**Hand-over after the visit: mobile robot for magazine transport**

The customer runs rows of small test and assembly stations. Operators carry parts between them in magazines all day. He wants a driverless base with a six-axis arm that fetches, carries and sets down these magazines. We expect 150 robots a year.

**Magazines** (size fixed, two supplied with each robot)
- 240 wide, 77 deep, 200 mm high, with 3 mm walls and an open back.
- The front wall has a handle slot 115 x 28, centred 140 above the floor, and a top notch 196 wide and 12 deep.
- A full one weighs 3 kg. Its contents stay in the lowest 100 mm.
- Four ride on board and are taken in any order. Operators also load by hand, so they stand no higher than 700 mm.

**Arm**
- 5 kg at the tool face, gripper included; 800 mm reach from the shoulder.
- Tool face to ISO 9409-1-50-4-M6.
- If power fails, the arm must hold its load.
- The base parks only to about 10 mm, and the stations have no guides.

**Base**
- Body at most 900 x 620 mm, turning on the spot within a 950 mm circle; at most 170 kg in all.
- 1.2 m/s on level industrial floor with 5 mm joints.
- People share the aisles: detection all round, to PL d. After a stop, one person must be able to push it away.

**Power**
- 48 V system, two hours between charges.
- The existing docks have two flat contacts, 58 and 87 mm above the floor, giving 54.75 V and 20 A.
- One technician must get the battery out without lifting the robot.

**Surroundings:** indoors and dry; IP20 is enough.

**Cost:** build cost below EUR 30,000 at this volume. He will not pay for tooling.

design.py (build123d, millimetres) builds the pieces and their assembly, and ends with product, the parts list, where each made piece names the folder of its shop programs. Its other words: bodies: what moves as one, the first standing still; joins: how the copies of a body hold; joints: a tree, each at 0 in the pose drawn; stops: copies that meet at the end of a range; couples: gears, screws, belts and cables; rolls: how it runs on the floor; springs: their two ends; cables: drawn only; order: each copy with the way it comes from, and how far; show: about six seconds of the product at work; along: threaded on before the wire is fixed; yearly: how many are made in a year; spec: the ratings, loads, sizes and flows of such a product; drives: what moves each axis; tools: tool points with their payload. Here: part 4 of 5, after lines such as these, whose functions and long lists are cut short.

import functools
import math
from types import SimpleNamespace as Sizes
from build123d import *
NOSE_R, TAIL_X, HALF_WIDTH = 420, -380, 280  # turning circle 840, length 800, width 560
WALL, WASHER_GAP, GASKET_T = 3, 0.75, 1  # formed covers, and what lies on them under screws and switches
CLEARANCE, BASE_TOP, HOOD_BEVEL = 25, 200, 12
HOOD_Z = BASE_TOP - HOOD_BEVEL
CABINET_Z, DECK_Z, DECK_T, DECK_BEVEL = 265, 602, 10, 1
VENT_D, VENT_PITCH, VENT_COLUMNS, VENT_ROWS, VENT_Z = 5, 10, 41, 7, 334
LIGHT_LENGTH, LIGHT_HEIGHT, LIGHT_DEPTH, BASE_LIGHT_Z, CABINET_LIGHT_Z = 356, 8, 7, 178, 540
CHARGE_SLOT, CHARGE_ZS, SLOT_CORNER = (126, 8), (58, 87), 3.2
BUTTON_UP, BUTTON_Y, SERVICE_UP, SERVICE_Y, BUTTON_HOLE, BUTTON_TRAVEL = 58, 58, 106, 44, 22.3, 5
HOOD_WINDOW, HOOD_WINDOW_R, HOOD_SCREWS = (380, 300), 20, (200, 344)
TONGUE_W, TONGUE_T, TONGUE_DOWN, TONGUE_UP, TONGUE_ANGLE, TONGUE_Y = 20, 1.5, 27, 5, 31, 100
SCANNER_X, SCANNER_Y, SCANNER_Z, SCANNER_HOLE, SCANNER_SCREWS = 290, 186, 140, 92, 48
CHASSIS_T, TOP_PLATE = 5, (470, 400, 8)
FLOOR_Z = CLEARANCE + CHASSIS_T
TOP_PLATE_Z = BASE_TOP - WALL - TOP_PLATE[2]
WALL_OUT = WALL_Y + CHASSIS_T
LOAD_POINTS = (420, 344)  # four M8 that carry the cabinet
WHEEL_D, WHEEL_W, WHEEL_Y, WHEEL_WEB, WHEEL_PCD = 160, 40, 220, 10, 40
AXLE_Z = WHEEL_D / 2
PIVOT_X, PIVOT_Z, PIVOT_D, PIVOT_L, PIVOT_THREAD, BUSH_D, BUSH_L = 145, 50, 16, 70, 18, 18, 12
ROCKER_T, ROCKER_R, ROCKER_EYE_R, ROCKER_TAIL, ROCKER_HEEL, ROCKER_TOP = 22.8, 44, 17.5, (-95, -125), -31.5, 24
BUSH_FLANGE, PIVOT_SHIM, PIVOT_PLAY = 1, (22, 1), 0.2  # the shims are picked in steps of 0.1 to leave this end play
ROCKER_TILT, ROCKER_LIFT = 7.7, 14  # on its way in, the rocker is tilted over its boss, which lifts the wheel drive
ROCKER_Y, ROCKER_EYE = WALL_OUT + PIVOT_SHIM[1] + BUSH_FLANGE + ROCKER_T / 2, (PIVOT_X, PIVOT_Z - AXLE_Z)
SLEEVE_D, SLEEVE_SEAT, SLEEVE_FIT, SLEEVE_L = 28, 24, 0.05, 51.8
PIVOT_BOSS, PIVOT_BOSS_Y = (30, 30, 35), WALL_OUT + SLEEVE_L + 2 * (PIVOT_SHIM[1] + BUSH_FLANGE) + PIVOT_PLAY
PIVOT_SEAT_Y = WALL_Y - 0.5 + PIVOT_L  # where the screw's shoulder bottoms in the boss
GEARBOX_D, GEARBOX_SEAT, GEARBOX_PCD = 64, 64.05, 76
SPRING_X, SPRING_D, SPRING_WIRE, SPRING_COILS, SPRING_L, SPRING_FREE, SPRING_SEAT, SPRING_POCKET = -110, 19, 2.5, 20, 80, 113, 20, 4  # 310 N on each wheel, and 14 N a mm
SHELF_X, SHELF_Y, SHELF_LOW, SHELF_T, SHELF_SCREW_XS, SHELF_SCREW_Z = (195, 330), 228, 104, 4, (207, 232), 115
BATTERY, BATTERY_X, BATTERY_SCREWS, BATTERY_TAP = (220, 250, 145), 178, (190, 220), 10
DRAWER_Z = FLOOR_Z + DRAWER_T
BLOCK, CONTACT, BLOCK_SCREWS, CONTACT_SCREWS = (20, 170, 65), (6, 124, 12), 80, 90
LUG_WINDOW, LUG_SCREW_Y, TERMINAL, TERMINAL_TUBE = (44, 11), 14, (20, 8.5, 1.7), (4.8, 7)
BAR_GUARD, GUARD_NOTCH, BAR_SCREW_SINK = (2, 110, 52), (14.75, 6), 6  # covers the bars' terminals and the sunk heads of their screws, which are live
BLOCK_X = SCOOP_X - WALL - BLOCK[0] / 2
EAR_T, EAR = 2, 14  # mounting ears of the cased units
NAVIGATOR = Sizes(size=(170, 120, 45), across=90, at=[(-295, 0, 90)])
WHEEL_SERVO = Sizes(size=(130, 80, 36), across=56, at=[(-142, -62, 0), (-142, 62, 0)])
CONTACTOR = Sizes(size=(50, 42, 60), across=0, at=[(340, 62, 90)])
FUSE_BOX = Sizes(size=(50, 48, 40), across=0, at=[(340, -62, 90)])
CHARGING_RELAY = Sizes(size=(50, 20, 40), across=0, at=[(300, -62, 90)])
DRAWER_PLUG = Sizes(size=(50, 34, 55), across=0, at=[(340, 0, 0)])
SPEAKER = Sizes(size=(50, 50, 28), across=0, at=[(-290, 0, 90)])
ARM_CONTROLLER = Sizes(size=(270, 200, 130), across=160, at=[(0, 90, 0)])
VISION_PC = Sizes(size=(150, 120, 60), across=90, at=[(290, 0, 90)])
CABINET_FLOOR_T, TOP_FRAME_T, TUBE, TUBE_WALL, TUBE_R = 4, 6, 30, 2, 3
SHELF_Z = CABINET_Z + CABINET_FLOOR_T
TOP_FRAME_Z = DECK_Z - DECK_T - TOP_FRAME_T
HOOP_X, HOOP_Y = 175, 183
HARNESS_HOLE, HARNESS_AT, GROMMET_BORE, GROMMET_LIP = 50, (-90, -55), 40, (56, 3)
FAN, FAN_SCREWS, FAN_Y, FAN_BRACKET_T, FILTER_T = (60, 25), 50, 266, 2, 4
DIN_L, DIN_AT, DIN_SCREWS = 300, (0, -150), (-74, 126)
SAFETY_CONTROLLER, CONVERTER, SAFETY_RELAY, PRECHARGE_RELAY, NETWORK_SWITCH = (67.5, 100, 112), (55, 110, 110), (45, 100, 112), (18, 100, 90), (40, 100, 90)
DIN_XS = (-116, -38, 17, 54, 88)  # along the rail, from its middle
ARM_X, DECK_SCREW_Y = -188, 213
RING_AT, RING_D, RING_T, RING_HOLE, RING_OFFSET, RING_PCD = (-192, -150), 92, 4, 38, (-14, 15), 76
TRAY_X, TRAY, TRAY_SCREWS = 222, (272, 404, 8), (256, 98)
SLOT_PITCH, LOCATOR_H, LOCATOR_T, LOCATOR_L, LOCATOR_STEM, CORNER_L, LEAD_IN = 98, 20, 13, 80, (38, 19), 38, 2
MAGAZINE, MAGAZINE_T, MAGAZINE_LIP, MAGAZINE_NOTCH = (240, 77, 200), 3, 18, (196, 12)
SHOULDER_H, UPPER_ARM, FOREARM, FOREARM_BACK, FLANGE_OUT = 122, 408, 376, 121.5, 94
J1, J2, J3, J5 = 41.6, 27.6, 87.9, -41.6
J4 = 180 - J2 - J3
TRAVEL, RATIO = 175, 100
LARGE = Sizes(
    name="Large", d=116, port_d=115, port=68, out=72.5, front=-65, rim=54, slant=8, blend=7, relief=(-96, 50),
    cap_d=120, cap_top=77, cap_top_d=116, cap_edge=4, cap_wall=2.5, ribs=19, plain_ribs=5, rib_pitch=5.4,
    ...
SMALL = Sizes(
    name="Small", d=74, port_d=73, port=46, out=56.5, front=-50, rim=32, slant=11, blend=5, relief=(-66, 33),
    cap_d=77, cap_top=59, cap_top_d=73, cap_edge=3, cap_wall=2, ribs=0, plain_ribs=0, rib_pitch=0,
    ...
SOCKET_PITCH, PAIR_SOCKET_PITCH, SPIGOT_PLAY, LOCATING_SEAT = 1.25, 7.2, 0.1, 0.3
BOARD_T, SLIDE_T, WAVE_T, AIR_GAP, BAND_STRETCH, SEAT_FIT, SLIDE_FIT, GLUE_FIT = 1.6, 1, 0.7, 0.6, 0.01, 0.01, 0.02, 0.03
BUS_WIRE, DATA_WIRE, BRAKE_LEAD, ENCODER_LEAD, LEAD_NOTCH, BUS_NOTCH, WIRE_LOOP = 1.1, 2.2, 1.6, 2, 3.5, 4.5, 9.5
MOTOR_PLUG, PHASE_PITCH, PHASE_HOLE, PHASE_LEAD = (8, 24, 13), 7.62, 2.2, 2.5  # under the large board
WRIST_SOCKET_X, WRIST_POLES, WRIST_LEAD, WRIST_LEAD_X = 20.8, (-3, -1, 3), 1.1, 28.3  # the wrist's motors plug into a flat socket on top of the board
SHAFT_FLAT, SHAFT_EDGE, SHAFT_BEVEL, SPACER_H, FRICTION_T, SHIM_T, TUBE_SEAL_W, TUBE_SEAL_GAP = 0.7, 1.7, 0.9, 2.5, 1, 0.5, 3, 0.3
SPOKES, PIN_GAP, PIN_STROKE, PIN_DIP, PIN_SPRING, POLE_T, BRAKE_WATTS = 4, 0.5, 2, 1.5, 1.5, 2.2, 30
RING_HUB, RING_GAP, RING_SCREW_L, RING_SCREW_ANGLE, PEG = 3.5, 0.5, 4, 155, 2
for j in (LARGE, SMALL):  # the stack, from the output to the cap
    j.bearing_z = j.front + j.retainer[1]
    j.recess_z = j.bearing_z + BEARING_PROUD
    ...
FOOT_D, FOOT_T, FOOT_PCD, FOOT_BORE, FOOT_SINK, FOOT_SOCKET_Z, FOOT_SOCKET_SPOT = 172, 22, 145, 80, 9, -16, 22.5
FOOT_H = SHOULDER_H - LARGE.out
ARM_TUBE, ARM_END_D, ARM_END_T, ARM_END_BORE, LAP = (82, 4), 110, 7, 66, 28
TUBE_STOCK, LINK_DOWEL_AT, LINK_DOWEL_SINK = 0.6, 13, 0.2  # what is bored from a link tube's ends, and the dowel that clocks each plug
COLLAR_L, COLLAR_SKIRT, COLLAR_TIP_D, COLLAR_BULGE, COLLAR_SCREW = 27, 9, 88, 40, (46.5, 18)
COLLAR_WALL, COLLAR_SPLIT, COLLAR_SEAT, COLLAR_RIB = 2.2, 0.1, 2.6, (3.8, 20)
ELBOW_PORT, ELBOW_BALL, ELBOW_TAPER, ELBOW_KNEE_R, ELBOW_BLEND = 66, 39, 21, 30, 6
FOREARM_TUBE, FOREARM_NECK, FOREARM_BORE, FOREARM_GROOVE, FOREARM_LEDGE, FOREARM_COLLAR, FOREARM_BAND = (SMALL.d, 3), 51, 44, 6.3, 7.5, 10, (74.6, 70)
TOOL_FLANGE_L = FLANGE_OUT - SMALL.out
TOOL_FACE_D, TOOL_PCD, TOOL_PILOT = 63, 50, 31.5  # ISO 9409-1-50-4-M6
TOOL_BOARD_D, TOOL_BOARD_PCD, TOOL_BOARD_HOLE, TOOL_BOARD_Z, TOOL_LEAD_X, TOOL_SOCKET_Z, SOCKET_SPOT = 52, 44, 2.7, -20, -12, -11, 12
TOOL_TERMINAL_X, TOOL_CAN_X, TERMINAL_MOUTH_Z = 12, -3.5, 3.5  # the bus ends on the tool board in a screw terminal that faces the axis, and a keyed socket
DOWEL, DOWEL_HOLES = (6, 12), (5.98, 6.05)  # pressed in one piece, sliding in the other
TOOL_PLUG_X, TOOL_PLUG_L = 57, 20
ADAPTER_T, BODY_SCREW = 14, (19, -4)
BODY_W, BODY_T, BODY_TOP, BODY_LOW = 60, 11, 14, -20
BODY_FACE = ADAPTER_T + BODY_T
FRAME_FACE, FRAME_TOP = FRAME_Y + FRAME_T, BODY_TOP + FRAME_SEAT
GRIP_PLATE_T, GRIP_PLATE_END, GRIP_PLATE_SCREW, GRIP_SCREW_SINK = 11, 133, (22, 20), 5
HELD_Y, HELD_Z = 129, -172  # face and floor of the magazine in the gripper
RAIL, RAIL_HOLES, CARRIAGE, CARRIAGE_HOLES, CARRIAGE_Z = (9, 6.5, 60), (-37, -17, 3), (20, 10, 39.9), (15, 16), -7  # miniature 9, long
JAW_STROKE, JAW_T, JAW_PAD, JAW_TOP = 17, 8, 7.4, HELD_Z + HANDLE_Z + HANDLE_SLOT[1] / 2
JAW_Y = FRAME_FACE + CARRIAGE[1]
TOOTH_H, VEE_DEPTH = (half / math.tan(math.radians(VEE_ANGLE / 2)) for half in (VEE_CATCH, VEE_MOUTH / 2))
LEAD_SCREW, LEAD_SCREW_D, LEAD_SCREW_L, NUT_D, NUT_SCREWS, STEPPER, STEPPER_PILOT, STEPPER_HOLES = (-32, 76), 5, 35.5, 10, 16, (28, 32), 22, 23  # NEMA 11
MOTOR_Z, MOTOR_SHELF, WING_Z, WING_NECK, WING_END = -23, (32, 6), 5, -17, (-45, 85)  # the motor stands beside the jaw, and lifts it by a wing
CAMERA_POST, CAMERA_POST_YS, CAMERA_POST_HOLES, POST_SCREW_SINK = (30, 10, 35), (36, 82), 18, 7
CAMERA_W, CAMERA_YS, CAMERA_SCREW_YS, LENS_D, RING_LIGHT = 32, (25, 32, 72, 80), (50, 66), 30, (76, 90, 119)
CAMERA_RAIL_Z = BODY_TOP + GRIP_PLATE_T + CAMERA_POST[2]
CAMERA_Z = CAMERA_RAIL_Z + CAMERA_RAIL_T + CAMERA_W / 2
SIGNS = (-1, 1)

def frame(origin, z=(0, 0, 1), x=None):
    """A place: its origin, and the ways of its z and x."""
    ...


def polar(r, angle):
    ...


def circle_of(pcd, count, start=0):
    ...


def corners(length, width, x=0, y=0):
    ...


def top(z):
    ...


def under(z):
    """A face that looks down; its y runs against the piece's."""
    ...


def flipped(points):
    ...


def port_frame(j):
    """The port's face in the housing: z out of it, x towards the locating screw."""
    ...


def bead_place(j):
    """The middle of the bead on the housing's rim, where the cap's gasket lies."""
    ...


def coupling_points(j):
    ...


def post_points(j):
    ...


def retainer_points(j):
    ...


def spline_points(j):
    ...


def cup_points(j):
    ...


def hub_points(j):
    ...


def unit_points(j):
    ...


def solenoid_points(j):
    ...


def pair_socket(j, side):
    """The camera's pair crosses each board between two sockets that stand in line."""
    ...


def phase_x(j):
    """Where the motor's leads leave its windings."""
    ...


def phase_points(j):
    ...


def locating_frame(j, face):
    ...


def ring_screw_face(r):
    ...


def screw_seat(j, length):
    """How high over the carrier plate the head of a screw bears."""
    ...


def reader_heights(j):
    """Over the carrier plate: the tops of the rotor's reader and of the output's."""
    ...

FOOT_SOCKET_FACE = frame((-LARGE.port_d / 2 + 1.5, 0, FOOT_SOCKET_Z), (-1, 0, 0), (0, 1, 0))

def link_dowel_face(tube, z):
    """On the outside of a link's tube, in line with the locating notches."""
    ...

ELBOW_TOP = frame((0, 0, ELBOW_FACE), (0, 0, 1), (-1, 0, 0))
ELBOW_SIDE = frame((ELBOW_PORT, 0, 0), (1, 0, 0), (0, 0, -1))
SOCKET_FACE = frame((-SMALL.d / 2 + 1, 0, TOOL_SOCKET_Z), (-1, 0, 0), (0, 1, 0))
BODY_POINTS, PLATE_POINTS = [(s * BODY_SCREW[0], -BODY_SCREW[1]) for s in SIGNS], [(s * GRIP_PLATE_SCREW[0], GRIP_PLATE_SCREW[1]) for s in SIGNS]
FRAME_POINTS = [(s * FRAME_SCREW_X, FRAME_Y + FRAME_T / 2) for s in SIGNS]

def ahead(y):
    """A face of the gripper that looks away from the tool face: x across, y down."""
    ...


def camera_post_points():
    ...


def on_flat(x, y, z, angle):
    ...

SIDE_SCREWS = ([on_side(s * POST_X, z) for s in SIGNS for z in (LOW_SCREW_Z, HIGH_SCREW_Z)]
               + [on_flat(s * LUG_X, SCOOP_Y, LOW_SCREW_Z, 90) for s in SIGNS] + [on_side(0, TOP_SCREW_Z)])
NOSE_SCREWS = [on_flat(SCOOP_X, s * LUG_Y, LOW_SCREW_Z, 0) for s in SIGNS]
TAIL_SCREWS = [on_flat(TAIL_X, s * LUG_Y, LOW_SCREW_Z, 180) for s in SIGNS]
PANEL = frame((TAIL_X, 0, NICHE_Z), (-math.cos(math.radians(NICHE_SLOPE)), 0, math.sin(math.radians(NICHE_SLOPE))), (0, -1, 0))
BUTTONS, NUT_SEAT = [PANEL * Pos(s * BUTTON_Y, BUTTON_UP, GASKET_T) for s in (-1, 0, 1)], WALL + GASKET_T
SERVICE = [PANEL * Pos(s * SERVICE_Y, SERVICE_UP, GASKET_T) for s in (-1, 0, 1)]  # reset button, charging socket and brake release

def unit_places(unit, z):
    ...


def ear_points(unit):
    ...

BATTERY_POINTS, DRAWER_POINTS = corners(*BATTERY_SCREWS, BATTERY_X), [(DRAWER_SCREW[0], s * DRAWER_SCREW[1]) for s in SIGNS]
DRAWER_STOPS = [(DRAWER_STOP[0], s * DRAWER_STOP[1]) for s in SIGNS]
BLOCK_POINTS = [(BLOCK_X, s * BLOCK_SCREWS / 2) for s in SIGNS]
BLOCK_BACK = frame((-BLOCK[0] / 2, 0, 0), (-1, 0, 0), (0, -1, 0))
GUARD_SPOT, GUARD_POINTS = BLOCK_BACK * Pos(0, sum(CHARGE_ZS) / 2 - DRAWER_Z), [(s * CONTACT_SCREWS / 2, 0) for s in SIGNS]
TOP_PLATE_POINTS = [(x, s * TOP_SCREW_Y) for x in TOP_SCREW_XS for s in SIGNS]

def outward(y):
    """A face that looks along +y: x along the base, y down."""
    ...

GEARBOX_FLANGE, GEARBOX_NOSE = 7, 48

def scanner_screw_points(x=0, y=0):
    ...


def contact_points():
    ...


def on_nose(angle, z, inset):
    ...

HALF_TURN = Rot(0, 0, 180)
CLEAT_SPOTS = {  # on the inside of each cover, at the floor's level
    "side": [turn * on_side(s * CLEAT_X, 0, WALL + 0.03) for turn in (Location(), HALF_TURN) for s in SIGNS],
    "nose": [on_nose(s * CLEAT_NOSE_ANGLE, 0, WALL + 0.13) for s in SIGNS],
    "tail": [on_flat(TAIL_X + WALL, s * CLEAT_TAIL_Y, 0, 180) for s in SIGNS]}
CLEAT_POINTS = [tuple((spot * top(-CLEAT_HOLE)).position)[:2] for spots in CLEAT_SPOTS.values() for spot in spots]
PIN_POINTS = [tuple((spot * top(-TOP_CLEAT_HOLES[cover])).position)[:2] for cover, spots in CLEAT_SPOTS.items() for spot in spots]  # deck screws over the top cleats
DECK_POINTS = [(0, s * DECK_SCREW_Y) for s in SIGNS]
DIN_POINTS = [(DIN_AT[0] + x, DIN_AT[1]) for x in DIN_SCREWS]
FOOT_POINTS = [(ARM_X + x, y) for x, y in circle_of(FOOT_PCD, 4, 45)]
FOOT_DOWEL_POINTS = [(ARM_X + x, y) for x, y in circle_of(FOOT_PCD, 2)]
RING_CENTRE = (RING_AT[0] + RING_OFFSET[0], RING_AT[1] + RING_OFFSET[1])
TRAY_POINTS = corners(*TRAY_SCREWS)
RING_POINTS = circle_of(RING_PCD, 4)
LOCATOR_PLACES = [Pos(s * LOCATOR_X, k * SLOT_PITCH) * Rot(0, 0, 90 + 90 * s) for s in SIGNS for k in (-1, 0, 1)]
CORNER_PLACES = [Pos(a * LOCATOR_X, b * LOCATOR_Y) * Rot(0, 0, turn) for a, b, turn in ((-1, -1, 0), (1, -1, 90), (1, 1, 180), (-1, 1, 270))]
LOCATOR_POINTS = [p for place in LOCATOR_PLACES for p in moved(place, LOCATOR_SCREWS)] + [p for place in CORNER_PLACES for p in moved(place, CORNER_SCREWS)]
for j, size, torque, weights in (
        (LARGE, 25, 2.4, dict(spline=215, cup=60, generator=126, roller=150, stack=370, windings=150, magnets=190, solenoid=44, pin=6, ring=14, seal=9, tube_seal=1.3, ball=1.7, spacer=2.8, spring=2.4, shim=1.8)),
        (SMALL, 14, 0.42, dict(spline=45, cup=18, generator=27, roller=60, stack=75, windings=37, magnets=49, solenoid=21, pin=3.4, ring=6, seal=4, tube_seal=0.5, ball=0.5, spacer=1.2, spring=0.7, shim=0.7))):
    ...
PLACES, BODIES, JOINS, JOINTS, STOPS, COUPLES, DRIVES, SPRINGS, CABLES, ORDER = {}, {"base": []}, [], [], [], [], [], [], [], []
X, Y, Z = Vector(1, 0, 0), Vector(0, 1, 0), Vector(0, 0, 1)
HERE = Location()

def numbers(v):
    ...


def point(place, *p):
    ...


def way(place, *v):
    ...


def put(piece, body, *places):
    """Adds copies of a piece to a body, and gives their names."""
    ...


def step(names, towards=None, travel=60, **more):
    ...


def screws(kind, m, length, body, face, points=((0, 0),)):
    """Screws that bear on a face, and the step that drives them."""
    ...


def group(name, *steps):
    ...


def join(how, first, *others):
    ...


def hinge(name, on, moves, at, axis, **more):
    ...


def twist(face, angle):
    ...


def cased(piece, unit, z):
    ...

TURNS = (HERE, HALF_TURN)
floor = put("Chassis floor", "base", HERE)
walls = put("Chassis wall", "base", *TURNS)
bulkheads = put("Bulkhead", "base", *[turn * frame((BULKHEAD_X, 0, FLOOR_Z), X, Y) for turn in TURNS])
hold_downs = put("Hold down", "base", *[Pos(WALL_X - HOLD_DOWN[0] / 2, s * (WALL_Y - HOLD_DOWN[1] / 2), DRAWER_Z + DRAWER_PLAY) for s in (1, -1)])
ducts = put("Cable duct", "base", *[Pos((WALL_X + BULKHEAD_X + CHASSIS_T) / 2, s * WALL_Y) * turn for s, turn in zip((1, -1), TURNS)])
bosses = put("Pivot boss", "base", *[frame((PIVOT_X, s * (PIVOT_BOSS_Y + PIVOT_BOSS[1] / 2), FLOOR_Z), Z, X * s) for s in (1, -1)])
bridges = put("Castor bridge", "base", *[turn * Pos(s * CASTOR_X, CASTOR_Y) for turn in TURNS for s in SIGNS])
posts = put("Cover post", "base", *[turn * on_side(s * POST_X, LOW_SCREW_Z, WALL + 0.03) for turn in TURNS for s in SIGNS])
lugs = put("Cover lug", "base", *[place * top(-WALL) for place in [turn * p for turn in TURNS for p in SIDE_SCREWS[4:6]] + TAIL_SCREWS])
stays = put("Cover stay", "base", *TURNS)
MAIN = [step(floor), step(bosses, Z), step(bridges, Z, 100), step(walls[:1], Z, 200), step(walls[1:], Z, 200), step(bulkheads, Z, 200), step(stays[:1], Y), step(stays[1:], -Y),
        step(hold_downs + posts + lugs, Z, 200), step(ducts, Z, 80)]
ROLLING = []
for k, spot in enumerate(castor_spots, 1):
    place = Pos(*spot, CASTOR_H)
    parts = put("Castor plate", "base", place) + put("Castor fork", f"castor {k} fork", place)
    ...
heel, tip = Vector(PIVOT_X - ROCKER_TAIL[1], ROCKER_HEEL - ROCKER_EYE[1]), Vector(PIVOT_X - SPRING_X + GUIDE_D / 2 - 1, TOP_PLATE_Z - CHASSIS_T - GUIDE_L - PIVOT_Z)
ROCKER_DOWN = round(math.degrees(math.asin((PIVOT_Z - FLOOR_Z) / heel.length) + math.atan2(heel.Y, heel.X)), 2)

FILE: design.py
ROCKER_UP = round(math.degrees(math.atan2(tip.Y, tip.X) - math.asin((ROCKER_TOP - SPRING_POCKET - ROCKER_EYE[1]) / tip.length)), 2)
for side, s in (("left", 1), ("right", -1)):
    arm, out = f"{side} rocker", Y * s
    rocker = put("Rocker", arm, frame((0, s * ROCKER_Y, AXLE_Z), -Y, X))
    hub = frame((PIVOT_X, s * (ROCKER_Y - ROCKER_T / 2), PIVOT_Z), out, X)
    eyes = [hub * under(0), hub * top(SLEEVE_L)]
    pivot_sleeve, bushes = put("Pivot sleeve", arm, hub), put("Rocker bush", arm, *eyes)
    join("press", pivot_sleeve, rocker, bushes)
    seat = frame((0, s * (ROCKER_Y - ROCKER_T / 2), AXLE_Z), out, X)
    case, output = put("Wheel drive", arm, seat), put("Wheel drive output", f"{side} wheel", seat)
    middle = frame((0, s * WHEEL_Y, AXLE_Z), out, X)
    centre, tread = put("Wheel centre", f"{side} wheel", middle), put("Wheel tread", f"{side} wheel", middle)
    unit = group(f"{side} drive", step(rocker), step(pivot_sleeve, out, 40), *[step([bush], way(eye), 20) for bush, eye in zip(bushes, eyes)], step(case + output, -out, 100),
                 screws("Cap screw", 5, 20, arm, seat * under(-GEARBOX_FLANGE), circle_of(GEARBOX_PCD, 4, 45)))
    pivot = frame((PIVOT_X, s * PIVOT_SEAT_Y, PIVOT_Z), -out, X)
    shims = put("Pivot shim", "base", *[frame((PIVOT_X, s * y, PIVOT_Z), out, X) for y in (WALL_OUT, PIVOT_BOSS_Y - PIVOT_SHIM[1])])
    seat_z = AXLE_Z + ROCKER_TOP - SPRING_POCKET
    spring = put("Wheel spring", "base", Pos(SPRING_X, s * ROCKER_Y, seat_z))
    guide = put("Spring guide", "base", Pos(SPRING_X, s * ROCKER_Y, TOP_PLATE_Z - CHASSIS_T))
    MAIN += [step(unit, out, 300, **twist(frame((SPRING_X, s * ROCKER_Y, AXLE_Z), -Y), ROCKER_TILT)), step(shims, Z, 30),
             step(put("Pivot screw", "base", pivot), -out, PIVOT_L + PIVOT_THREAD + 5),
             {"put": group(f"{side} spring", step(guide), step(spring, -Z, 90)), "path": [numbers(out * 120)]},
             screws("Cap screw", 6, 16, "base", top(TOP_PLATE_Z), [(SPRING_X, s * ROCKER_Y)]),
             step(centre + tread, out, 100),
             screws("Button screw", 6, 20, f"{side} wheel", middle * top(WHEEL_WEB / 2), circle_of(WHEEL_PCD, 6))]
    SPRINGS.append({"copy": spring[0], "from": [arm, [SPRING_X, s * ROCKER_Y, seat_z]], "to": ["base", [SPRING_X, s * ROCKER_Y, seat_z + SPRING_L]]})
    hinge(arm, "base", arm, point(hub), -Y, range=[-ROCKER_UP, ROCKER_DOWN])  # the wheel rises over a step by 7, and drops into a dip by 10
    STOPS += [{"joint": arm, "at": ROCKER_DOWN, "between": rocker + floor}, {"joint": arm, "at": -ROCKER_UP, "between": rocker + guide}]
    hinge(f"{side} wheel", arm, f"{side} wheel", point(middle), Y)
    DRIVES.append({"joint": f"{side} wheel", "by": case + output, "rated": 19, "peak": 30, "speed": 1000, "brake": True})  # all ramps, a safety stop's too, are set to 1.5 m/s2, or 9 N m
    ROLLING.append([f"{side} wheel", tread[0]])

# ---------------------------------------------------------------- supply, controllers, scanners and covers of the base
block_place = Pos(BLOCK_X, 0, DRAWER_Z)
BAR_BACK = BLOCK_X + BLOCK[0] / 2 - CONTACT[0]
LUGS = [frame((BAR_BACK, s * LUG_SCREW_Y, z), -X, -Y * s) for s, z in zip(SIGNS, CHARGE_ZS)]
contacts = group("charging contacts", step(put("Contact block", "base", block_place)),
                 step(put("Charging contact", "base", *[frame((BAR_BACK + CONTACT[0] / 2, 0, z), Z * s, X) for s, z in zip(SIGNS, CHARGE_ZS)]), X, 20),
                 screws("Cap screw", 4, 14, "base", block_place * BLOCK_BACK * top(-BAR_SCREW_SINK), contact_points()),
                 step(put("Ring terminal", "base", *LUGS), -X, 20), step(put("Terminal washer", "base", *[lug * top(TERMINAL[2]) for lug in LUGS]), -X, 20),
                 *[screws("Button screw", 5, 8, "base", lug * top(TERMINAL[2] + 0.5)) for lug in LUGS],
                 step(put("Bar guard", "base", block_place * GUARD_SPOT), -X, 20), screws("Button screw", 4, 10, "base", block_place * GUARD_SPOT * top(BAR_GUARD[0]), GUARD_POINTS))
drawer = group("battery drawer", step(put("Battery drawer", "base", HERE)), step(contacts, Z), screws("Countersunk screw", 5, 16, "base", under(FLOOR_Z), BLOCK_POINTS),
               *cased("Contactor", CONTACTOR, DRAWER_Z), *cased("Fuse box", FUSE_BOX, DRAWER_Z), *cased("Charging relay", CHARGING_RELAY, DRAWER_Z), *cased("Drawer plug", DRAWER_PLUG, DRAWER_Z),
               step(put("Battery", "base", Pos(BATTERY_X, 0, DRAWER_Z)), Z), screws("Countersunk screw", 6, 12, "base", under(FLOOR_Z), BATTERY_POINTS))
MAIN += [*cased("Navigation controller", NAVIGATOR, FLOOR_Z), *cased("Wheel servo", WHEEL_SERVO, FLOOR_Z)]
for k, turn in enumerate(TURNS, 1):
    place = turn * Pos(SCANNER_X, SCANNER_Y, SCANNER_Z)
    scanner = group(f"scanner {k}", step(put("Scanner bracket", "base", turn)), step([name for part in ("body", "window", "hood") for name in put(f"Scanner {part}", "base", place)], Z),
                    screws("Cap screw", 5, 10, "base", place * under(-SHELF_T), flipped(scanner_screw_points())))
    MAIN += [{"put": scanner, "path": [numbers(way(turn, 60, 0, 0)), [0, 0, 200]]}, screws("Cap screw", 5, 10, "base", turn * outward(WALL_OUT + SHELF_T), [(x, -SHELF_SCREW_Z) for x in SHELF_SCREW_XS])]
MAIN += [step(put("Top plate", "base", top(TOP_PLATE_Z)), Z, 80), screws("Countersunk screw", 5, 14, "base", top(BASE_TOP - WALL), TOP_PLATE_POINTS),
         step(drawer, X, NOSE_R), screws("Cap screw", 5, 10, "base", top(DRAWER_Z), DRAWER_POINTS), screws("Cap screw", 5, 6, "base", top(FLOOR_Z), DRAWER_STOPS)]

def light(cover, z):
    strip, tape = put("Light strip", "base", top(z)), put("LED tape", "base", top(z))
    join("glue", strip, cover, tape)
    return [step(strip, X, 60), step(tape, -X, 60)]


def cover_screws(places, length=10):
    """A wave washer under each head spares the plastic."""
    return [each for place in places for each in (step(put("Cover washer", "base", place * top(WASHER_GAP - 0.5)), way(place), 10), screws("Button screw", 5, length, "base", place * top(WASHER_GAP)))]


MAIN += [step(put("Hood top", "base", HERE), Z, 80), *cover_screws([Pos(*p, BASE_TOP) for p in corners(*HOOD_SCREWS)])]
for name, out, spots, places, length in (("nose", X, [on_nose(s * TONGUE_ANGLE, HOOD_Z, WALL + 0.13) for s in SIGNS], NOSE_SCREWS, 16),
                                         ("tail", -X, [on_flat(TAIL_X + WALL, s * TONGUE_Y, HOOD_Z, 180) for s in SIGNS], TAIL_SCREWS, 10)):
    cover, tongues = put(f"Hood {name}", "base", HERE), put("Hood tongue", "base", *spots)
    join("glue", cover, tongues)
    steps = [step(cover), step(tongues, -out, 40), *(light(cover, BASE_LIGHT_Z) if name == "nose" else [])]
    MAIN += [{"put": group(f"hood {name}", *steps), "path": [[0, 0, -TONGUE_UP - 2], numbers(out * 150)]}, *cover_screws(places, length)]
for turn in TURNS:
    MAIN += [step(put("Base side cover", "base", turn), way(turn, 0, 1, 0), 40), *cover_screws([turn * place for place in SIDE_SCREWS])]

# ---------------------------------------------------------------- cabinet
shelf, top_frame = put("Cabinet floor", "base", HERE), put("Top frame", "base", HERE)
low_tubes, high_tubes = (put("Cross tube", "base", *[frame((s * HOOP_X, 0, z), Y, X) for s in SIGNS]) for z in (SHELF_Z + TUBE / 2, TOP_FRAME_Z - TUBE / 2))
uprights = put("Upright", "base", *[Pos(x, y, (SHELF_Z + TOP_FRAME_Z) / 2) for x, y in corners(2 * HOOP_X, 2 * HOOP_Y)])
long_tubes = put("Long tube", "base", *[frame((0, s * HOOP_Y, TOP_FRAME_Z - TUBE / 2), X, -Z) for s in SIGNS])
skirts, fan_brackets = put("Riser skirt", "base", *[top(CABINET_Z) * turn for turn in TURNS]), put("Fan bracket", "base", *TURNS)
pads = put("Foot pad", "base", *[Pos(*p, TOP_FRAME_Z) for p in FOOT_POINTS])
join("weld", shelf, low_tubes, skirts, fan_brackets)
join("weld", top_frame, high_tubes, long_tubes, pads)
join("weld", long_tubes, high_tubes)
for k in (0, 1):
    join("weld", uprights[2 * k:2 * k + 2], [low_tubes[k], high_tubes[k]])
cabinet = group("cabinet frame", step(shelf), step(skirts, -Z, 80), step(low_tubes + fan_brackets, Z), step(uprights, Z), step(high_tubes, Z), step(long_tubes, Z),
                step(group("top frame", step(top_frame), step(pads, -Z)), Z))
# The cabinet is fitted out and covered on the bench, where a straight driver reaches its underside.
CABINET = [step(cabinet), {"put": put("Harness grommet", "base", Pos(*HARNESS_AT, CABINET_Z)), "in_place": "opened"}]  # closed, and folded into its hole
for piece, unit, entry in (("Arm controller", ARM_CONTROLLER, (0, 400, 0)), ("Vision computer", VISION_PC, (300, 0, 0)), ("Speaker", SPEAKER, (-200, 0, 0))):
    place = unit_places(unit, SHELF_Z)[0]
    CABINET += [{"put": put(piece, "base", place), "path": [[0, 0, 112], list(entry)]}, screws("Hexagon screw", 4, 6, "base", place * top(EAR_T), ear_points(unit))]
din_rail = put("DIN rail", "base", Pos(*DIN_AT, SHELF_Z))
on_rail = [name for piece, x in zip(("Safety controller", "Converter", "Safety relay", "Precharge relay", "Network switch"), DIN_XS)
           for name in put(piece, "base", Pos(DIN_AT[0] + x, DIN_AT[1], SHELF_Z))]
join("clamp", din_rail, on_rail)  # each by its own spring clip, which is not drawn
CABINET += [{"put": group("rail units", step(din_rail), *[step([name], X, DIN_L) for name in on_rail]), "path": [[0, 0, 112], [0, -300, 0]]},
            {**screws("Button screw", 4, 6, "base", top(SHELF_Z + 1), DIN_POINTS), "travel": 130}]
for k, turn in enumerate(TURNS, 1):
    place = turn * outward(FAN_Y) * Pos(0, -VENT_Z)
    back, fan_points = place * under(-FAN_BRACKET_T - FAN[1]), corners(FAN_SCREWS, FAN_SCREWS)
    fan = group(f"fan {k}", step(put("Fan", "base", place * top(-FAN_BRACKET_T))), step(put("Fan filter", "base", back), way(back), 20),
                screws("Button screw", 4, 12, "base", back * top(FILTER_T), fan_points))
    CABINET += [step(fan, Z, 80), screws("Button screw", 4, 10, "base", place, fan_points)]

# Each cover slides in between floor and top frame. Two screws from below hold it, and the ends of two deck screws pin its top.
for name, place, out in (("nose", HERE, X), ("tail", HERE, -X), ("side", HERE, Y), ("side", HALF_TURN, -Y)):
    cover, spots = put(f"Cabinet {name}", "base", place), [place * spot for spot in CLEAT_SPOTS[name][:2]]
    cleats = put("Low cleat", "base", *[top(SHELF_Z) * spot for spot in spots]) + put("Top cleat", "base", *[top(TOP_FRAME_Z) * spot * HALF_TURN for spot in spots])
    join("glue", cover, cleats)
    steps = [step(cover), step(cleats, -out, 40)]
    if name == "nose":
        steps += light(cover, CABINET_LIGHT_Z)
    if name == "tail":  # the control panel
        steps.append(step(put("Switch gasket", "base", *BUTTONS, *SERVICE), way(PANEL), 10))
        for k, button in enumerate(BUTTONS[::2], 1):
            steps.append(step(put("Stop button body", "base", button) + put("Stop button head", f"stop button {k}", button), way(PANEL)))
            JOINTS.append({"name": f"stop button {k}", "type": "slide", "on": "base", "moves": f"stop button {k}", "at": numbers(point(button)), "axis": numbers(-way(PANEL)), "range": [0, BUTTON_TRAVEL]})
        steps += [step(put("Key switch", "base", BUTTONS[1], SERVICE[2]) + put("Reset button", "base", SERVICE[0]) + put("Charging socket", "base", SERVICE[1]), way(PANEL)),
                  step(put("Switch nut", "base", *BUTTONS, *SERVICE), -way(PANEL), 45)]
    CABINET.append(step(group(cover[0].lower(), *steps), out, 150))
CABINET.append(screws("Hexagon screw", 4, 8, "base", under(CABINET_Z), flipped(CLEAT_POINTS)))

# It is lifted on by slings round its top tubes, and bolted down through the windows of the top frame.
deck = put("Deck", "base", HERE)
MAIN += [step(put("Riser post", "base", *[Pos(*p, BASE_TOP - WALL) for p in corners(*LOAD_POINTS)]), Z, 80), step(group("cabinet", *CABINET), Z, 100),
         screws("Hexagon screw", 8, 80, "base", top(SHELF_Z), corners(*LOAD_POINTS)),
         step(deck, Z), screws("Button screw", 6, 16, "base", top(DECK_Z), DECK_POINTS), screws("Button screw", 6, 20, "base", top(DECK_Z), PIN_POINTS)]

# ---------------------------------------------------------------- deck
tray_place = Pos(TRAY_X, 0, DECK_Z)
on_tray = tray_place * top(TRAY[2])
tray = put("Tray", "base", tray_place)
grommet = put("Deck grommet", "base", Pos(*RING_CENTRE, DECK_Z))
join("press", deck, grommet)
MAIN += [step(grommet, Z, 20), step(put("Cable ring", "base", Pos(*RING_AT, DECK_Z)), Z), screws("Countersunk screw", 3, 12, "base", Pos(*RING_AT, DECK_Z + RING_T), RING_POINTS),
         step(group("tray", step(tray), step(put("Locator", "base", *[on_tray * p for p in LOCATOR_PLACES]) + put("Corner locator", "base", *[on_tray * p for p in CORNER_PLACES]), Z),
                    screws("Countersunk screw", 4, 16, "base", tray_place * under(0), flipped(LOCATOR_POINTS))), Z),
         screws("Countersunk screw", 5, 16, "base", on_tray, TRAY_POINTS)]

# ---------------------------------------------------------------- the arm's frames
REACH_WAY = Vector(*polar(1, 180 + J1), 0)
SIDEWAYS = Z.cross(REACH_WAY)
UPPER_WAY, FOREARM_WAY = (REACH_WAY * math.sin(math.radians(a)) + Z * math.cos(math.radians(a)) for a in (J2, J2 + J3))
TOOL_WAY = SIDEWAYS.rotate(Axis.Z, J5)
SHOULDER = Vector(ARM_X, 0, DECK_Z + SHOULDER_H)
AT_J2 = SHOULDER + SIDEWAYS * (LARGE.port + LARGE.out)
AT_J3 = AT_J2 + UPPER_WAY * UPPER_ARM
AT_ELBOW = AT_J3 - SIDEWAYS * FOREARM_BACK
AT_J4 = AT_ELBOW + FOREARM_WAY * FOREARM
AT_J5 = AT_J4 + SIDEWAYS * (SMALL.port + SMALL.out)
AT_J6 = AT_J5 - Z * (SMALL.port + SMALL.out)
MODULE = {1: frame(SHOULDER, Z, SIDEWAYS), 2: frame(AT_J2, SIDEWAYS, UPPER_WAY), 3: frame(AT_J3, SIDEWAYS, -UPPER_WAY),
          4: frame(AT_J4, -SIDEWAYS, -FOREARM_WAY), 5: frame(AT_J5, Z, -SIDEWAYS), 6: frame(AT_J6, -TOOL_WAY, Z)}
SIZE = {k: LARGE if k < 4 else SMALL for k in MODULE}
PORT = {k: MODULE[k] * port_frame(SIZE[k]) for k in MODULE}
FOOT = frame((ARM_X, 0, DECK_Z + FOOT_H), Z, Y)
ELBOW = frame(AT_ELBOW, SIDEWAYS, FOREARM_WAY)
TOOL_FLANGE = frame(AT_J6 + TOOL_WAY * SMALL.out, -TOOL_WAY, Z.cross(TOOL_WAY))
TOOL = frame(AT_J6 + TOOL_WAY * FLANGE_OUT, Z, TOOL_WAY.cross(Z))
MATE = {1: FOOT, 2: PORT[1], 3: ELBOW * ELBOW_TOP, 4: PORT[5], 5: PORT[6], 6: TOOL_FLANGE}  # the port that each output flange sits on
LINKS = ["base", "shoulder", "upper arm", "forearm", "wrist 1", "wrist 2", "tool"]
HOUSING_ON = {k: LINKS[k if k < 3 else k - 1] for k in MODULE}  # the first two housings turn, the others turn their outputs
OUTPUT_ON = {k: LINKS[k - 1 if k < 3 else k] for k in MODULE}
POSE = {1: (J1, Z), 2: (J2, SIDEWAYS), 3: (J3, SIDEWAYS), 4: (J4, SIDEWAYS), 5: (J5, Z), 6: (0, TOOL_WAY)}


def coupling_screws(j, body, face):
    """They are run in half a turn short, for the keyholes to pass under their heads."""
    return screws("Hexagon screw", j.m, j.screw_l, body, face * top(j.flange_t), coupling_points(j))


def locating_screw(j, body, face):
    seat = -LOCATING_SEAT if any(face is port for port in PORT.values()) else (j.d - j.port_d) / 2 if face is TOOL_FLANGE else 0
    return screws("Button screw", j.m, j.locating_l, body, locating_frame(j, face) * top(seat))


def joint_module(k):
    """Builds joint k aside, and gives its group."""
    j, place, fixed, turning, rotor = SIZE[k], MODULE[k], HOUSING_ON[k], OUTPUT_ON[k], f"J{k} rotor"
    output_place, back = MATE[k] * top(j.out), way(place)
    front, far = -back, 2 * j.cap_top

    def one(part, body, z=0, at=place):
        return put(f"{j.name} {part}", body, at * top(z))

    case, shaft, magnets = one("housing", fixed), one("rotor shaft", rotor), one("magnet ring", rotor, j.stack_z - 2)
    stack, windings = one("stator stack", fixed, j.stack_z), one("stator windings", fixed, j.stack_z)
    balls = [one("ball bearing inner ring", rotor, z) + one("ball bearing outer ring", fixed, z) for z in (j.motor_z - j.ball[2], j.rear_z)]
    rollers = one("roller bearing inner ring", turning, j.bearing_z, output_place) + one("roller bearing outer ring", fixed, j.bearing_z)
    hub, cup, tube = one("output hub", turning, 0, output_place), one("flexspline", turning, 0, output_place), one("centre tube", turning, -j.out, output_place)
    generator, plate, keeper = one("wave generator", rotor), one("carrier plate", fixed), one("retainer", fixed)
    rotor_seal, output_seal = one("rotor seal", fixed, 0, place * under(j.wall_z + j.rotor_seal[2])), one("output seal", fixed, j.front + 0.4)
    ring_place = place * top(j.shaft_top) * Rot(0, 0, RING_SCREW_ANGLE)
    rotor_ring, output_ring = one("rotor encoder ring", rotor, j.ring_z), one("output encoder ring", turning, 0, ring_place)
    tube_seal = one("tube seal", rotor, 0, place * under(j.tube_seal_z + TUBE_SEAL_W))
    tube_balls = [name for ring, body in (("inner", turning), ("outer", rotor)) for name in one(f"tube bearing {ring} ring", body, j.shaft_top - j.tube_ball[2])]
    flange, board = one("output flange", turning, 0, MATE[k]), one("drive board", fixed, j.board_z)
    if j is LARGE:
        connector = one("motor connector", fixed, j.board_z)
        join("solder", board, connector)
        board = group(f"J{k} board", step(board), step(connector, front, 20))
    brake, readers = (place * top(j.plate_top) * Rot(0, 0, s * j.brake_angle) for s in (1, -1))
    solenoid, pin = one("brake solenoid", fixed, 0, brake), one("brake pin", f"J{k} brake pin", 0, brake)
    star, washers = one("brake star", f"J{k} star", j.star_z), [one("friction washer", rotor, z) for z in (j.star_z - FRICTION_T, j.star_z + j.star[2])]
    clutch = [one("clutch spacer", rotor, j.spacer_z), washers[0], star, washers[1], one("clutch spring", rotor, j.spring_z), one("clutch shim", rotor, j.shim_z), rotor_ring,
              one("clutch circlip", rotor, j.clip_z)]
    join("glue", case, stack)
    join("glue", shaft, magnets)
    join("glue", hub, tube)  # retaining compound
    join("press", shaft, balls[0][:1], balls[1][:1], tube_seal, tube_balls[1:])
    join("press", case, rotor_seal)
    join("press", keeper, output_seal)
    built_rotor = group(f"J{k} rotor", step(shaft), step(magnets, back), step(balls[0], front), step(balls[1], back), step(tube_seal, back, 20), step(tube_balls, back, 20))
    # Both splines are meshed in plain view, and then go over the wave generator together.
    built_output = group(f"J{k} output", step(hub), step(tube, back, 40), step(cup, back, far),
                         screws("Cap screw", j.cup_m, j.cup_l, turning, output_place * top(j.cup_z + j.cup_boss[2]), cup_points(j)),
                         step(one("circular spline", fixed), back, far))
    steps = [step(case), step(stack + windings, back, far), step(rotor_seal, front, far), step(built_rotor, back, far),
             step(one("wave washer", fixed, j.spacer_z), back), step(plate, back),
             step(put(f"{j.name} board post", fixed, *[place * Pos(*p, j.plate_top) for p in post_points(j)]), back, 30),
             step(generator, front, far), step(one("generator circlip", rotor, j.front_clip_z), front, far),
             step(built_output, front, far), screws("Cap screw", j.m, j.spline_l, fixed, place * under(j.spline_z), spline_points(j)),
             step(rollers, front), step(group(f"J{k} retainer", step(keeper), step(output_seal, front, 20)), front, 30),
             screws("Cap screw", j.retainer_m, j.retainer_l, fixed, place * under(j.front + j.retainer_m + 0.1), retainer_points(j)),
             step(flange, front, 30), screws("Cap screw", j.hub_m, j.hub_l, turning, MATE[k] * under(j.hub_m + 0.3), hub_points(j)),
             *[step(part, back, 40) for part in clutch],
             step(output_ring, back, 40), screws("Set screw", 2, RING_SCREW_L, turning, ring_place * ring_screw_face((j.tube_ball[0] - SEAT_FIT) / 2 + RING_SCREW_L)),
             step(solenoid + pin, back, 40), screws("Cap screw", j.unit_m, j.solenoid_l, fixed, brake * top(screw_seat(j, j.solenoid_l)), solenoid_points(j)),
             step(one("rotor encoder reader", fixed, 0, readers), back, 40), step(one("output encoder reader", fixed, 0, readers), back, 40),
             screws("Cap screw", j.unit_m, j.reader_l, fixed, readers * top(screw_seat(j, j.reader_l)), unit_points(j)),
             step(board, back, 40),
             step(put(f"{j.name} cap post", fixed, *[place * Pos(*p, j.board_z + BOARD_T) for p in post_points(j)]), back, 20)]
    if k not in (2, 3):  # the upper arm is screwed on through plain holes
        steps.append(coupling_screws(j, fixed, PORT[k]))
    angle, axis = POSE[k]
    hinge(f"J{k}", LINKS[k - 1], LINKS[k], point(place), axis, range=[round(-TRAVEL - angle, 1), round(TRAVEL - angle, 1)])
    hinge(rotor, fixed, rotor, point(place), axis)
    COUPLES.append({"follows": rotor, "drive": f"J{k}", "ratio": RATIO if k < 3 else -RATIO, "between": generator + cup, "unit": True})
    DRIVES.append({"joint": f"J{k}", "by": stack + magnets, "rated": j.rated, "peak": j.peak, "speed": j.speed, "brake": True})
    # The board stops the motor, then lets the pin drop between the spokes of the star. If the supply fails at speed, the pin catches the star alone,
    # and the rotor slips to rest between the friction washers; they also let a dead arm be forced aside.
    hinge(f"J{k} clutch", rotor, f"J{k} star", point(place), axis, holds_by=washers[1] + star)
    JOINTS.append({"name": f"J{k} brake", "type": "slide", "on": fixed, "moves": f"J{k} brake pin", "at": numbers(point(brake, j.pin[0], 0, 0)), "axis": numbers(front), "range": [0, PIN_STROKE]})
    DRIVES.append({"joint": f"J{k} brake", "by": solenoid + pin, "rated": j.pull, "peak": j.pull, "speed": 200})
    return group(f"J{k} module", *steps)


def close_coupling(k):
    """The locating screw clocks the coupling at the output of joint k, a flat torque spanner tightens its hexagon screws through the open gap."""
    j, body = SIZE[k], OUTPUT_ON[k]
    ring, rubber = put(f"{j.name} slide ring", body, MATE[k]), put(f"{j.name} band", body, MATE[k])
    join("press", ring, rubber)
    # The split ring is sprung open; the band is closed, waits on the housing and is stretched over the ring
    return [locating_screw(j, body, MATE[k]), {"put": ring, "in_place": "opened"}, {"put": rubber, "in_place": "opened"}]


MODULES = {k: joint_module(k) for k in MODULE}

# ---------------------------------------------------------------- foot, upper arm and forearm
foot = group("foot", step(put("Foot", "base", FOOT)), step(put("Foot socket", "base", FOOT * FOOT_SOCKET_FACE), -Y, 20), coupling_screws(LARGE, "base", FOOT))
foot_dowels = put("Dowel", "base", *[Pos(*p, DECK_Z - DOWEL[1] / 2) for p in FOOT_DOWEL_POINTS])
join("press", deck, foot_dowels)
MAIN += [step(foot_dowels, Z, 15), step(foot, Z), screws("Cap screw", 8, 40, "base", top(DECK_Z + FOOT_T - FOOT_SINK), FOOT_POINTS), step(put("Foot plug", "base", FOOT * FOOT_SOCKET_FACE), -Y, 15)]
for k in (1, 2):
    MAIN += [step(MODULES[k], way(MATE[k]), 30, **twist(MATE[k], -LARGE.twist)), *close_coupling(k)]


def link_tube(name, body, faces, size, start):
    """Epoxy over a lap of 28 carries the load; a dowel clocks each end, so that the joints' axes are parallel, and backs the bond up."""
    tube, ends = put(f"{name} tube", body, faces[0] * top(start)), put(f"{name} end", body, *faces)
    dowels = put("Dowel", body, *[face * link_dowel_face(size, start + LINK_DOWEL_AT) * top(-DOWEL[1] - LINK_DOWEL_SINK) for face in faces])
    join("glue", tube, ends)
    for end, dowel in zip(ends, dowels):
        join("press", [end], [dowel])
    return group(f"{name} tube".lower(), step(tube), *[step([end], -way(face), 50) for end, face in zip(ends, faces)], step(dowels, way(faces[0], 1, 0, 0), 15)), ends


def close_collar(face):
    turns = [face * turn for turn in TURNS]
    ring = screws("Hexagon screw", LARGE.m, 16, "upper arm", face * top(ARM_END_T), coupling_points(LARGE))["put"]
    halves = put("Collar half", "upper arm", *turns)
    return [*[{"put": [name], "path": [numbers(way(face) * 18), numbers(way(face, *p, 0) * 0.35)]} for name, p in zip(ring, coupling_points(LARGE))],
            locating_screw(LARGE, "upper arm", face), *[step([half], way(turn, 0, 1, 0), 80) for half, turn in zip(halves, turns)],
            *[step(put("Collar screw", "upper arm", place), way(place), 45) for place in [turn * frame((COLLAR_SCREW[0], COLLAR_SEAT, COLLAR_SCREW[1]), Y) for turn in turns]]]


MAIN += [step(link_tube("Upper arm", "upper arm", (PORT[2], PORT[3]), ARM_TUBE, ARM_END_T)[0], UPPER_WAY, 30), *close_collar(PORT[2]), step(MODULES[3], UPPER_WAY, 30), *close_collar(PORT[3])]
forearm_faces = (ELBOW * ELBOW_SIDE, PORT[4])
elbow = group("elbow", step(put("Elbow", "forearm", ELBOW)), coupling_screws(LARGE, "forearm", MATE[3]), coupling_screws(SMALL, "forearm", forearm_faces[0]))
forearm, forearm_ends = link_tube("Forearm", "forearm", forearm_faces, FOREARM_TUBE, FOREARM_COLLAR)
MAIN += [step(elbow, -SIDEWAYS, 30, **twist(MATE[3], LARGE.twist)), *close_coupling(3),
         step(forearm, FOREARM_WAY, 30, **twist(forearm_faces[0], -SMALL.twist)), step(MODULES[4], FOREARM_WAY, 30, **twist(PORT[4], SMALL.twist))]
for face, end in zip(forearm_faces, forearm_ends):
    rubber = put("Forearm band", "forearm", face)
    join("press", [end], rubber)
    MAIN += [locating_screw(SMALL, "forearm", face), {"put": rubber, "in_place": "opened"}]  # closed, and stretched into its groove from the tube

# ---------------------------------------------------------------- wrist and tool flange
MODULES[7] = group("tool flange", step(put("Tool flange", "tool", TOOL_FLANGE)), step(put("Tool board", "tool", TOOL_FLANGE * top(TOOL_BOARD_Z)), -TOOL_WAY, 30),
                   screws("Cap screw", 2.5, 6, "tool", TOOL_FLANGE * top(TOOL_BOARD_Z + BOARD_T), circle_of(TOOL_BOARD_PCD, 2)),
                   step(put("Tool socket", "tool", TOOL_FLANGE * SOCKET_FACE), way(TOOL_FLANGE * SOCKET_FACE), 15), coupling_screws(SMALL, "tool", TOOL_FLANGE))
for k in (4, 5, 6):
    MAIN += [step(MODULES[k + 1], -way(MATE[k]), 20, **twist(MATE[k], SMALL.twist)), *close_coupling(k)]

# The wires are drawn through as each coupling is made, and the caps go on when all boards are connected.
for k, j in SIZE.items():
    body, back = HOUSING_ON[k], way(MODULE[k])
    gasket = put(f"{j.name} cap gasket", body, MODULE[k] * bead_place(j))
    join("glue", gasket, [f"{j.name} housing-{(k - 1) % 3 + 1}"])  # self-adhesive
    MAIN += [step(gasket, back, 50), step(put(f"{j.name} cap", body, MODULE[k]), back, 50), screws("Cap screw", j.m, j.cap_screw_l, body, MODULE[k] * top(j.cap_seat), post_points(j))]

# ---------------------------------------------------------------- gripper, camera and magazines
face = TOOL * ahead(0)
adapter, dowel = put("Tool adapter", "tool", face), put("Dowel", "tool", face * Pos(0, -TOOL_PCD / 2, -6))
join("press", adapter, dowel)
motor_place, nut_place = TOOL * Pos(*LEAD_SCREW, MOTOR_Z), TOOL * Pos(*LEAD_SCREW) * under(WING_Z)
motor, lead_screw, nut = put("Gripper motor", "tool", motor_place), put("Gripper lead screw", "lead screw", motor_place), put("Gripper nut", "jaw", nut_place)
rail, carriage = put("Jaw rail", "tool", TOOL), put("Jaw carriage", "jaw", TOOL)
grip_plate, jaw = put("Gripper plate", "tool", TOOL), put("Jaw", "jaw", TOOL)
sight, rail_place = TOOL * top(CAMERA_Z) * ahead(0), TOOL * top(CAMERA_RAIL_Z)
camera = group("camera", step(put("Camera rail", "tool", rail_place)), step([name for part in ("body", "back", "lens") for name in put(f"Camera {part}", "tool", sight)], Z),
               screws("Cap screw", 3, 12, "tool", rail_place * under(0), [(0, -y) for y in CAMERA_SCREW_YS]),
               step(put("Ring light", "tool", sight) + put("Ring light diffuser", "tool", sight), TOOL_WAY, 40))
finger = group("jaw", step(jaw), step(nut, -Z, 20), screws("Cap screw", 2.5, 10, "jaw", nut_place * top(3), [(s * NUT_SCREWS / 2, 0) for s in SIGNS]))
jaw_drive = group("jaw drive", step(put("Jaw frame", "tool", TOOL)), step(rail, TOOL_WAY, 60),
                  screws("Cap screw", 3, 10, "tool", TOOL * ahead(FRAME_FACE + RAIL[1] - 3.5), [(0, -z) for z in RAIL_HOLES]), step(carriage, Z, 50),
                  step(motor + lead_screw, -Z, 60), screws("Cap screw", 2.5, 10, "tool", motor_place * top(MOTOR_SHELF[1]), corners(STEPPER_HOLES, STEPPER_HOLES)),
                  step(finger, Z, 50), screws("Cap screw", 3, 10, "jaw", TOOL * ahead(JAW_Y + JAW_PAD), corners(*CARRIAGE_HOLES, 0, -CARRIAGE_Z)))
plate_seat = TOOL * top(BODY_TOP + GRIP_PLATE_T - GRIP_SCREW_SINK)
head = group("gripper head", step(grip_plate), step(put("Camera post", "tool", *[TOOL * Pos(0, y, BODY_TOP + GRIP_PLATE_T) for y in CAMERA_POST_YS]), Z), step(camera, Z),
             screws("Cap screw", 4, 45, "tool", TOOL * under(BODY_TOP + POST_SCREW_SINK), flipped(camera_post_points())),
             step(jaw_drive, -Z, 30), screws("Cap screw", 4, 14, "tool", plate_seat, FRAME_POINTS))
held, stored = put("Magazine", "tool", TOOL * Pos(0, HELD_Y, HELD_Z)), put("Magazine", "base", on_tray * Pos(0, 1.5 * SLOT_PITCH + MAGAZINE[1] / 2))
join("rests", stored, tray)
MAIN += [step(group("tool adapter", step(adapter), step(dowel, -TOOL_WAY, 15)), TOOL_WAY, 20), screws("Cap screw", 6, 16, "tool", face * top(ADAPTER_T - 6.5), circle_of(TOOL_PCD, 4, 45)),
         step(put("Gripper body", "tool", TOOL), TOOL_WAY, 20), screws("Cap screw", 6, 16, "tool", TOOL * ahead(BODY_FACE - 6.5), BODY_POINTS),
         step(head, Z, 30), screws("Cap screw", 5, 14, "tool", plate_seat, PLATE_POINTS),
         {"put": held, "path": [[0, 0, -TOOTH_H - 0.5], numbers(TOOL_WAY * 100)], "aside": {name: [0, 0, -JAW_STROKE] for name in BODIES["jaw"]}},
         step(put("Tool plug", "tool", TOOL_FLANGE * SOCKET_FACE), way(TOOL_FLANGE * SOCKET_FACE), 15), step(stored, Z, 40)]
ORDER += MAIN
JOINTS.append({"name": "gripper", "type": "slide", "on": "tool", "moves": "jaw", "at": numbers(point(TOOL, 0, JAW_Y, CARRIAGE_Z)), "axis": [0, 0, -1], "range": [0, JAW_STROKE]})
hinge("lead screw", "tool", "lead screw", point(motor_place), Z)
COUPLES.append({"follows": "lead screw", "drive": "gripper", "ratio": 360, "between": lead_screw + nut, "unit": True})
DRIVES.append({"joint": "gripper", "by": motor + lead_screw, "rated": 80, "peak": 94, "speed": 20, "brake": True})  # no brake, but a self-locking screw


# ================================================================ cables
def cable(d, colour, *runs):
    """Each run: a body, a frame, and corners in that frame. The corners are rounded to 3.3 diameters."""
    nodes = [(body, point(place, *p)) for body, place, points in runs for p in points]
    ways = [(b[1] - a[1]).normalized() for a, b in zip(nodes, nodes[1:])]
    through = [[nodes[0][0], numbers(nodes[0][1]), numbers(ways[0])]]
    for (body, corner), before, after in zip(nodes[1:], ways, ways[1:]):
        bend = math.radians(before.get_angle(after))
        if bend < 0.1:
            through.append([body, numbers(corner), numbers(before)])
        else:
            cut = 3.3 * d * math.tan(bend / 2)
            through += [[body, numbers(corner - before * cut), numbers(before)], [body, numbers(corner + after * cut), numbers(after)]]
    CABLES.append({"d": d, "finish": f"{colour} plastic", "through": through + [[nodes[-1][0], numbers(nodes[-1][1]), numbers(ways[-1])]]})


def board_end(j, lane, side):
    """Where a wire ends: power in a screw terminal, CAN and the camera's pair (lane 0) in keyed sockets; side 1 for the centre tube, -1 for the port."""
    power, z = abs(lane) < j.wire, j.board_z + BOARD_T
    x, y = j.terminal if power else j.socket
    end = (x + math.copysign((j.terminal_pitch if power else SOCKET_PITCH) / 2, lane), side * y) if lane else pair_socket(j, side)
    return [(*end, z), (*end, z + WIRE_LOOP)]


def tool_board_end(side, power):
    """Where a wire of the bus ends on the tool board."""
    y, z = side * (SMALL.terminal_pitch if power else SOCKET_PITCH) / 2, TOOL_BOARD_Z + BOARD_T
    return [(x, y, z + TERMINAL_MOUTH_Z) for x in (0, TOOL_TERMINAL_X)] if power else [(TOOL_CAN_X, y, z)]


def beside_bus(j):
    """How far the camera's pair lies from the row of the bus wires."""
    return 0.45 * (j.wire + DATA_WIRE)

def via_tube(k, lane):
    """From the board of joint k out through its centre tube."""
    j = SIZE[k]
    x, z = 0 if lane else beside_bus(j), j.board_z + BOARD_T
    return [(HOUSING_ON[k], MODULE[k], [*board_end(j, lane, 1), (x, lane, z + WIRE_LOOP), (x, lane, z - 8)]), (OUTPUT_ON[k], MATE[k], [(x, lane, 4)])]


def via_port(k, lane, crossed=False):
    """From the board of joint k past its edge to the middle of the port."""
    j = SIZE[k]
    x, z = j.way[0] - 0.5 + (0 if lane else beside_bus(j)), j.board_z + BOARD_T
    return [(HOUSING_ON[k], MODULE[k], [*board_end(j, -lane if crossed else lane, -1), (x, -lane, z + WIRE_LOOP), (x, -lane, 0), (j.port - 2, -lane, 0)])]


def backwards(runs):
    return [(body, place, points[::-1]) for body, place, points in runs[::-1]]


def stretches(lane, near):
    """The way from the foot to the tool flange, from board to board; near: the lane beyond the third board."""
    return [[("base", FOOT, [(FOOT_SOCKET_FACE.position.X - 2, lane, FOOT_SOCKET_Z), (0, lane, FOOT_SOCKET_Z)]), *backwards(via_tube(1, lane))],
            via_port(1, lane) + backwards(via_tube(2, lane)), via_port(2, lane) + backwards(via_port(3, -lane, crossed=True)),
            [*via_tube(3, near), ("forearm", ELBOW, [(0, -near, 0), (ELBOW_PORT, -near, 0)]), *backwards(via_port(4, near))],
            *[via_tube(k, near) + backwards(via_port(k + 1, near)) for k in (4, 5)], via_tube(6, near)]


for colour, s, power in (("red", 1, True), ("black", -1, True), ("blue", 1, False), ("white", -1, False)):
    (d, lane), (thin, near) = (((j.wire, s * (j.wire / 2 + 0.05)) if power else (BUS_WIRE, s * (j.wire + BUS_WIRE / 2 + 0.1))) for j in (LARGE, SMALL))
    for k, runs in enumerate(stretches(lane, near)):
        cable(d if k < 3 else thin, colour, *runs, *[("tool", TOOL_FLANGE, tool_board_end(s, power))] * (k == 6))
for k, runs in enumerate(stretches(0, 0)):  # the first and the last are the tails of foot socket and tool socket
    cable(DATA_WIRE, "green", *runs, *[("tool", TOOL_FLANGE, [(beside_bus(SMALL), 0, TOOL_SOCKET_Z), (-SMALL.d / 2 - 2, 0, TOOL_SOCKET_Z)])] * (k == 6))
for k, j in SIZE.items():
    x, low, high = phase_x(j), j.plate_z - 1, j.board_z + BOARD_T + 1
    if j is LARGE:
        for _, y in phase_points(j):  # their slack, for plugging them in with the board lifted, is left off
            cable(PHASE_LEAD, "yellow", (HOUSING_ON[k], MODULE[k], [(x, y, low), (x, y, j.board_z - MOTOR_PLUG[2])]))
    else:
        for y in WRIST_POLES:  # outward under the star, and up round the board's edge, where they are tied to the bus
            cable(WRIST_LEAD, "yellow", (HOUSING_ON[k], MODULE[k], [(x, y, low), (WRIST_LEAD_X, y, low + WRIST_LEAD_X - x), (WRIST_LEAD_X, y, high), (WRIST_SOCKET_X + 3.5, y, high)]))
    for d, angle, start, end in ((BRAKE_LEAD, j.brake_angle, j.coil_top, j.brake_socket), (ENCODER_LEAD, -j.brake_angle, reader_heights(j)[1], j.encoder_socket)):
        notch, z = polar(j.lead_r, angle), j.board_z + BOARD_T
        cable(d, "grey", (HOUSING_ON[k], MODULE[k], [(*notch, j.plate_top + start), (*notch, z + WIRE_LOOP), (*end, z + WIRE_LOOP), (*end, z)]))
cable(2, "grey", ("tool", TOOL_FLANGE, [(TOOL_LEAD_X, 0, TOOL_BOARD_Z + BOARD_T), (TOOL_LEAD_X, 0, TOOL_SOCKET_Z), (-SMALL.d / 2 - 2, 0, TOOL_SOCKET_Z)]))
tee, motor_z, loop_z = (TOOL_PLUG_X, -TOOL_FLANGE_L - TOOL_SOCKET_Z), MOTOR_Z - STEPPER[1] / 2, BODY_TOP + GRIP_PLATE_T
cable(3, "black", ("tool", TOOL, [(*tee, -TOOL_PLUG_L / 2), (*tee, motor_z - 4), (-tee[0], tee[1], motor_z - 4), (-tee[0], tee[1], loop_z), (-tee[0], LEAD_SCREW[1], loop_z),  # over the passage to the motor
                                  (-tee[0], LEAD_SCREW[1], motor_z), (LEAD_SCREW[0] - STEPPER[0] / 2, LEAD_SCREW[1], motor_z)]))
cable(4, "black", ("tool", TOOL, [(*tee, TOOL_PLUG_L / 2), (*tee, CAMERA_Z - 8), (0, tee[1], CAMERA_Z - 8), (0, CAMERA_YS[0] - 9, CAMERA_Z - 8)]))  # 24 V and Ethernet to the camera
cable(2, "black", ("tool", TOOL * top(CAMERA_Z), [(CAMERA_W / 2, CAMERA_YS[0] + 3, 0), (CAMERA_W / 2 + 8, CAMERA_YS[0] + 3, 0), (CAMERA_W / 2 + 8, RING_LIGHT[1], 0)]))  # camera to ring light


def harness(d, colour, *points):
    cable(d, colour, ("base", HERE, points))


# The harness passes the battery in the two ducts, and rises through the cabinet's floor. Ties, and the plugs on bought units, are left off
# All that leaves the drawer goes through its plug, whose upper half is pulled and swung aside before the drawer comes out.
ON_FUSES, ON_CONTACTOR, ON_RELAY, ON_PLUG = (DRAWER_Z + unit.size[2] for unit in (FUSE_BOX, CONTACTOR, CHARGING_RELAY, DRAWER_PLUG))
ON_SERVO, ON_NAVIGATOR = (FLOOR_Z + unit.size[2] for unit in (WHEEL_SERVO, NAVIGATOR))
ON_SAFETY, ON_CONVERTER, ON_SWITCH = (SHELF_Z + size[2] for size in (SAFETY_RELAY, CONVERTER, NETWORK_SWITCH))
ON_BATTERY, RISER_PITCH = BATTERY_X + BATTERY[0] / 2 + 12, 7


def from_bar(lug, height):
    """From a charging bar's terminal, out of its window and up."""
    end, z = TERMINAL[0] - TERMINAL[1] / 2, TERMINAL_TUBE[0] / 2
    start, bend, out = (tuple(point(lug, x, 0, back)) for x, back in ((end, z), (end + 13, z), (end + 13, z + 24)))
    return start, bend, out, (*out[:2], height)
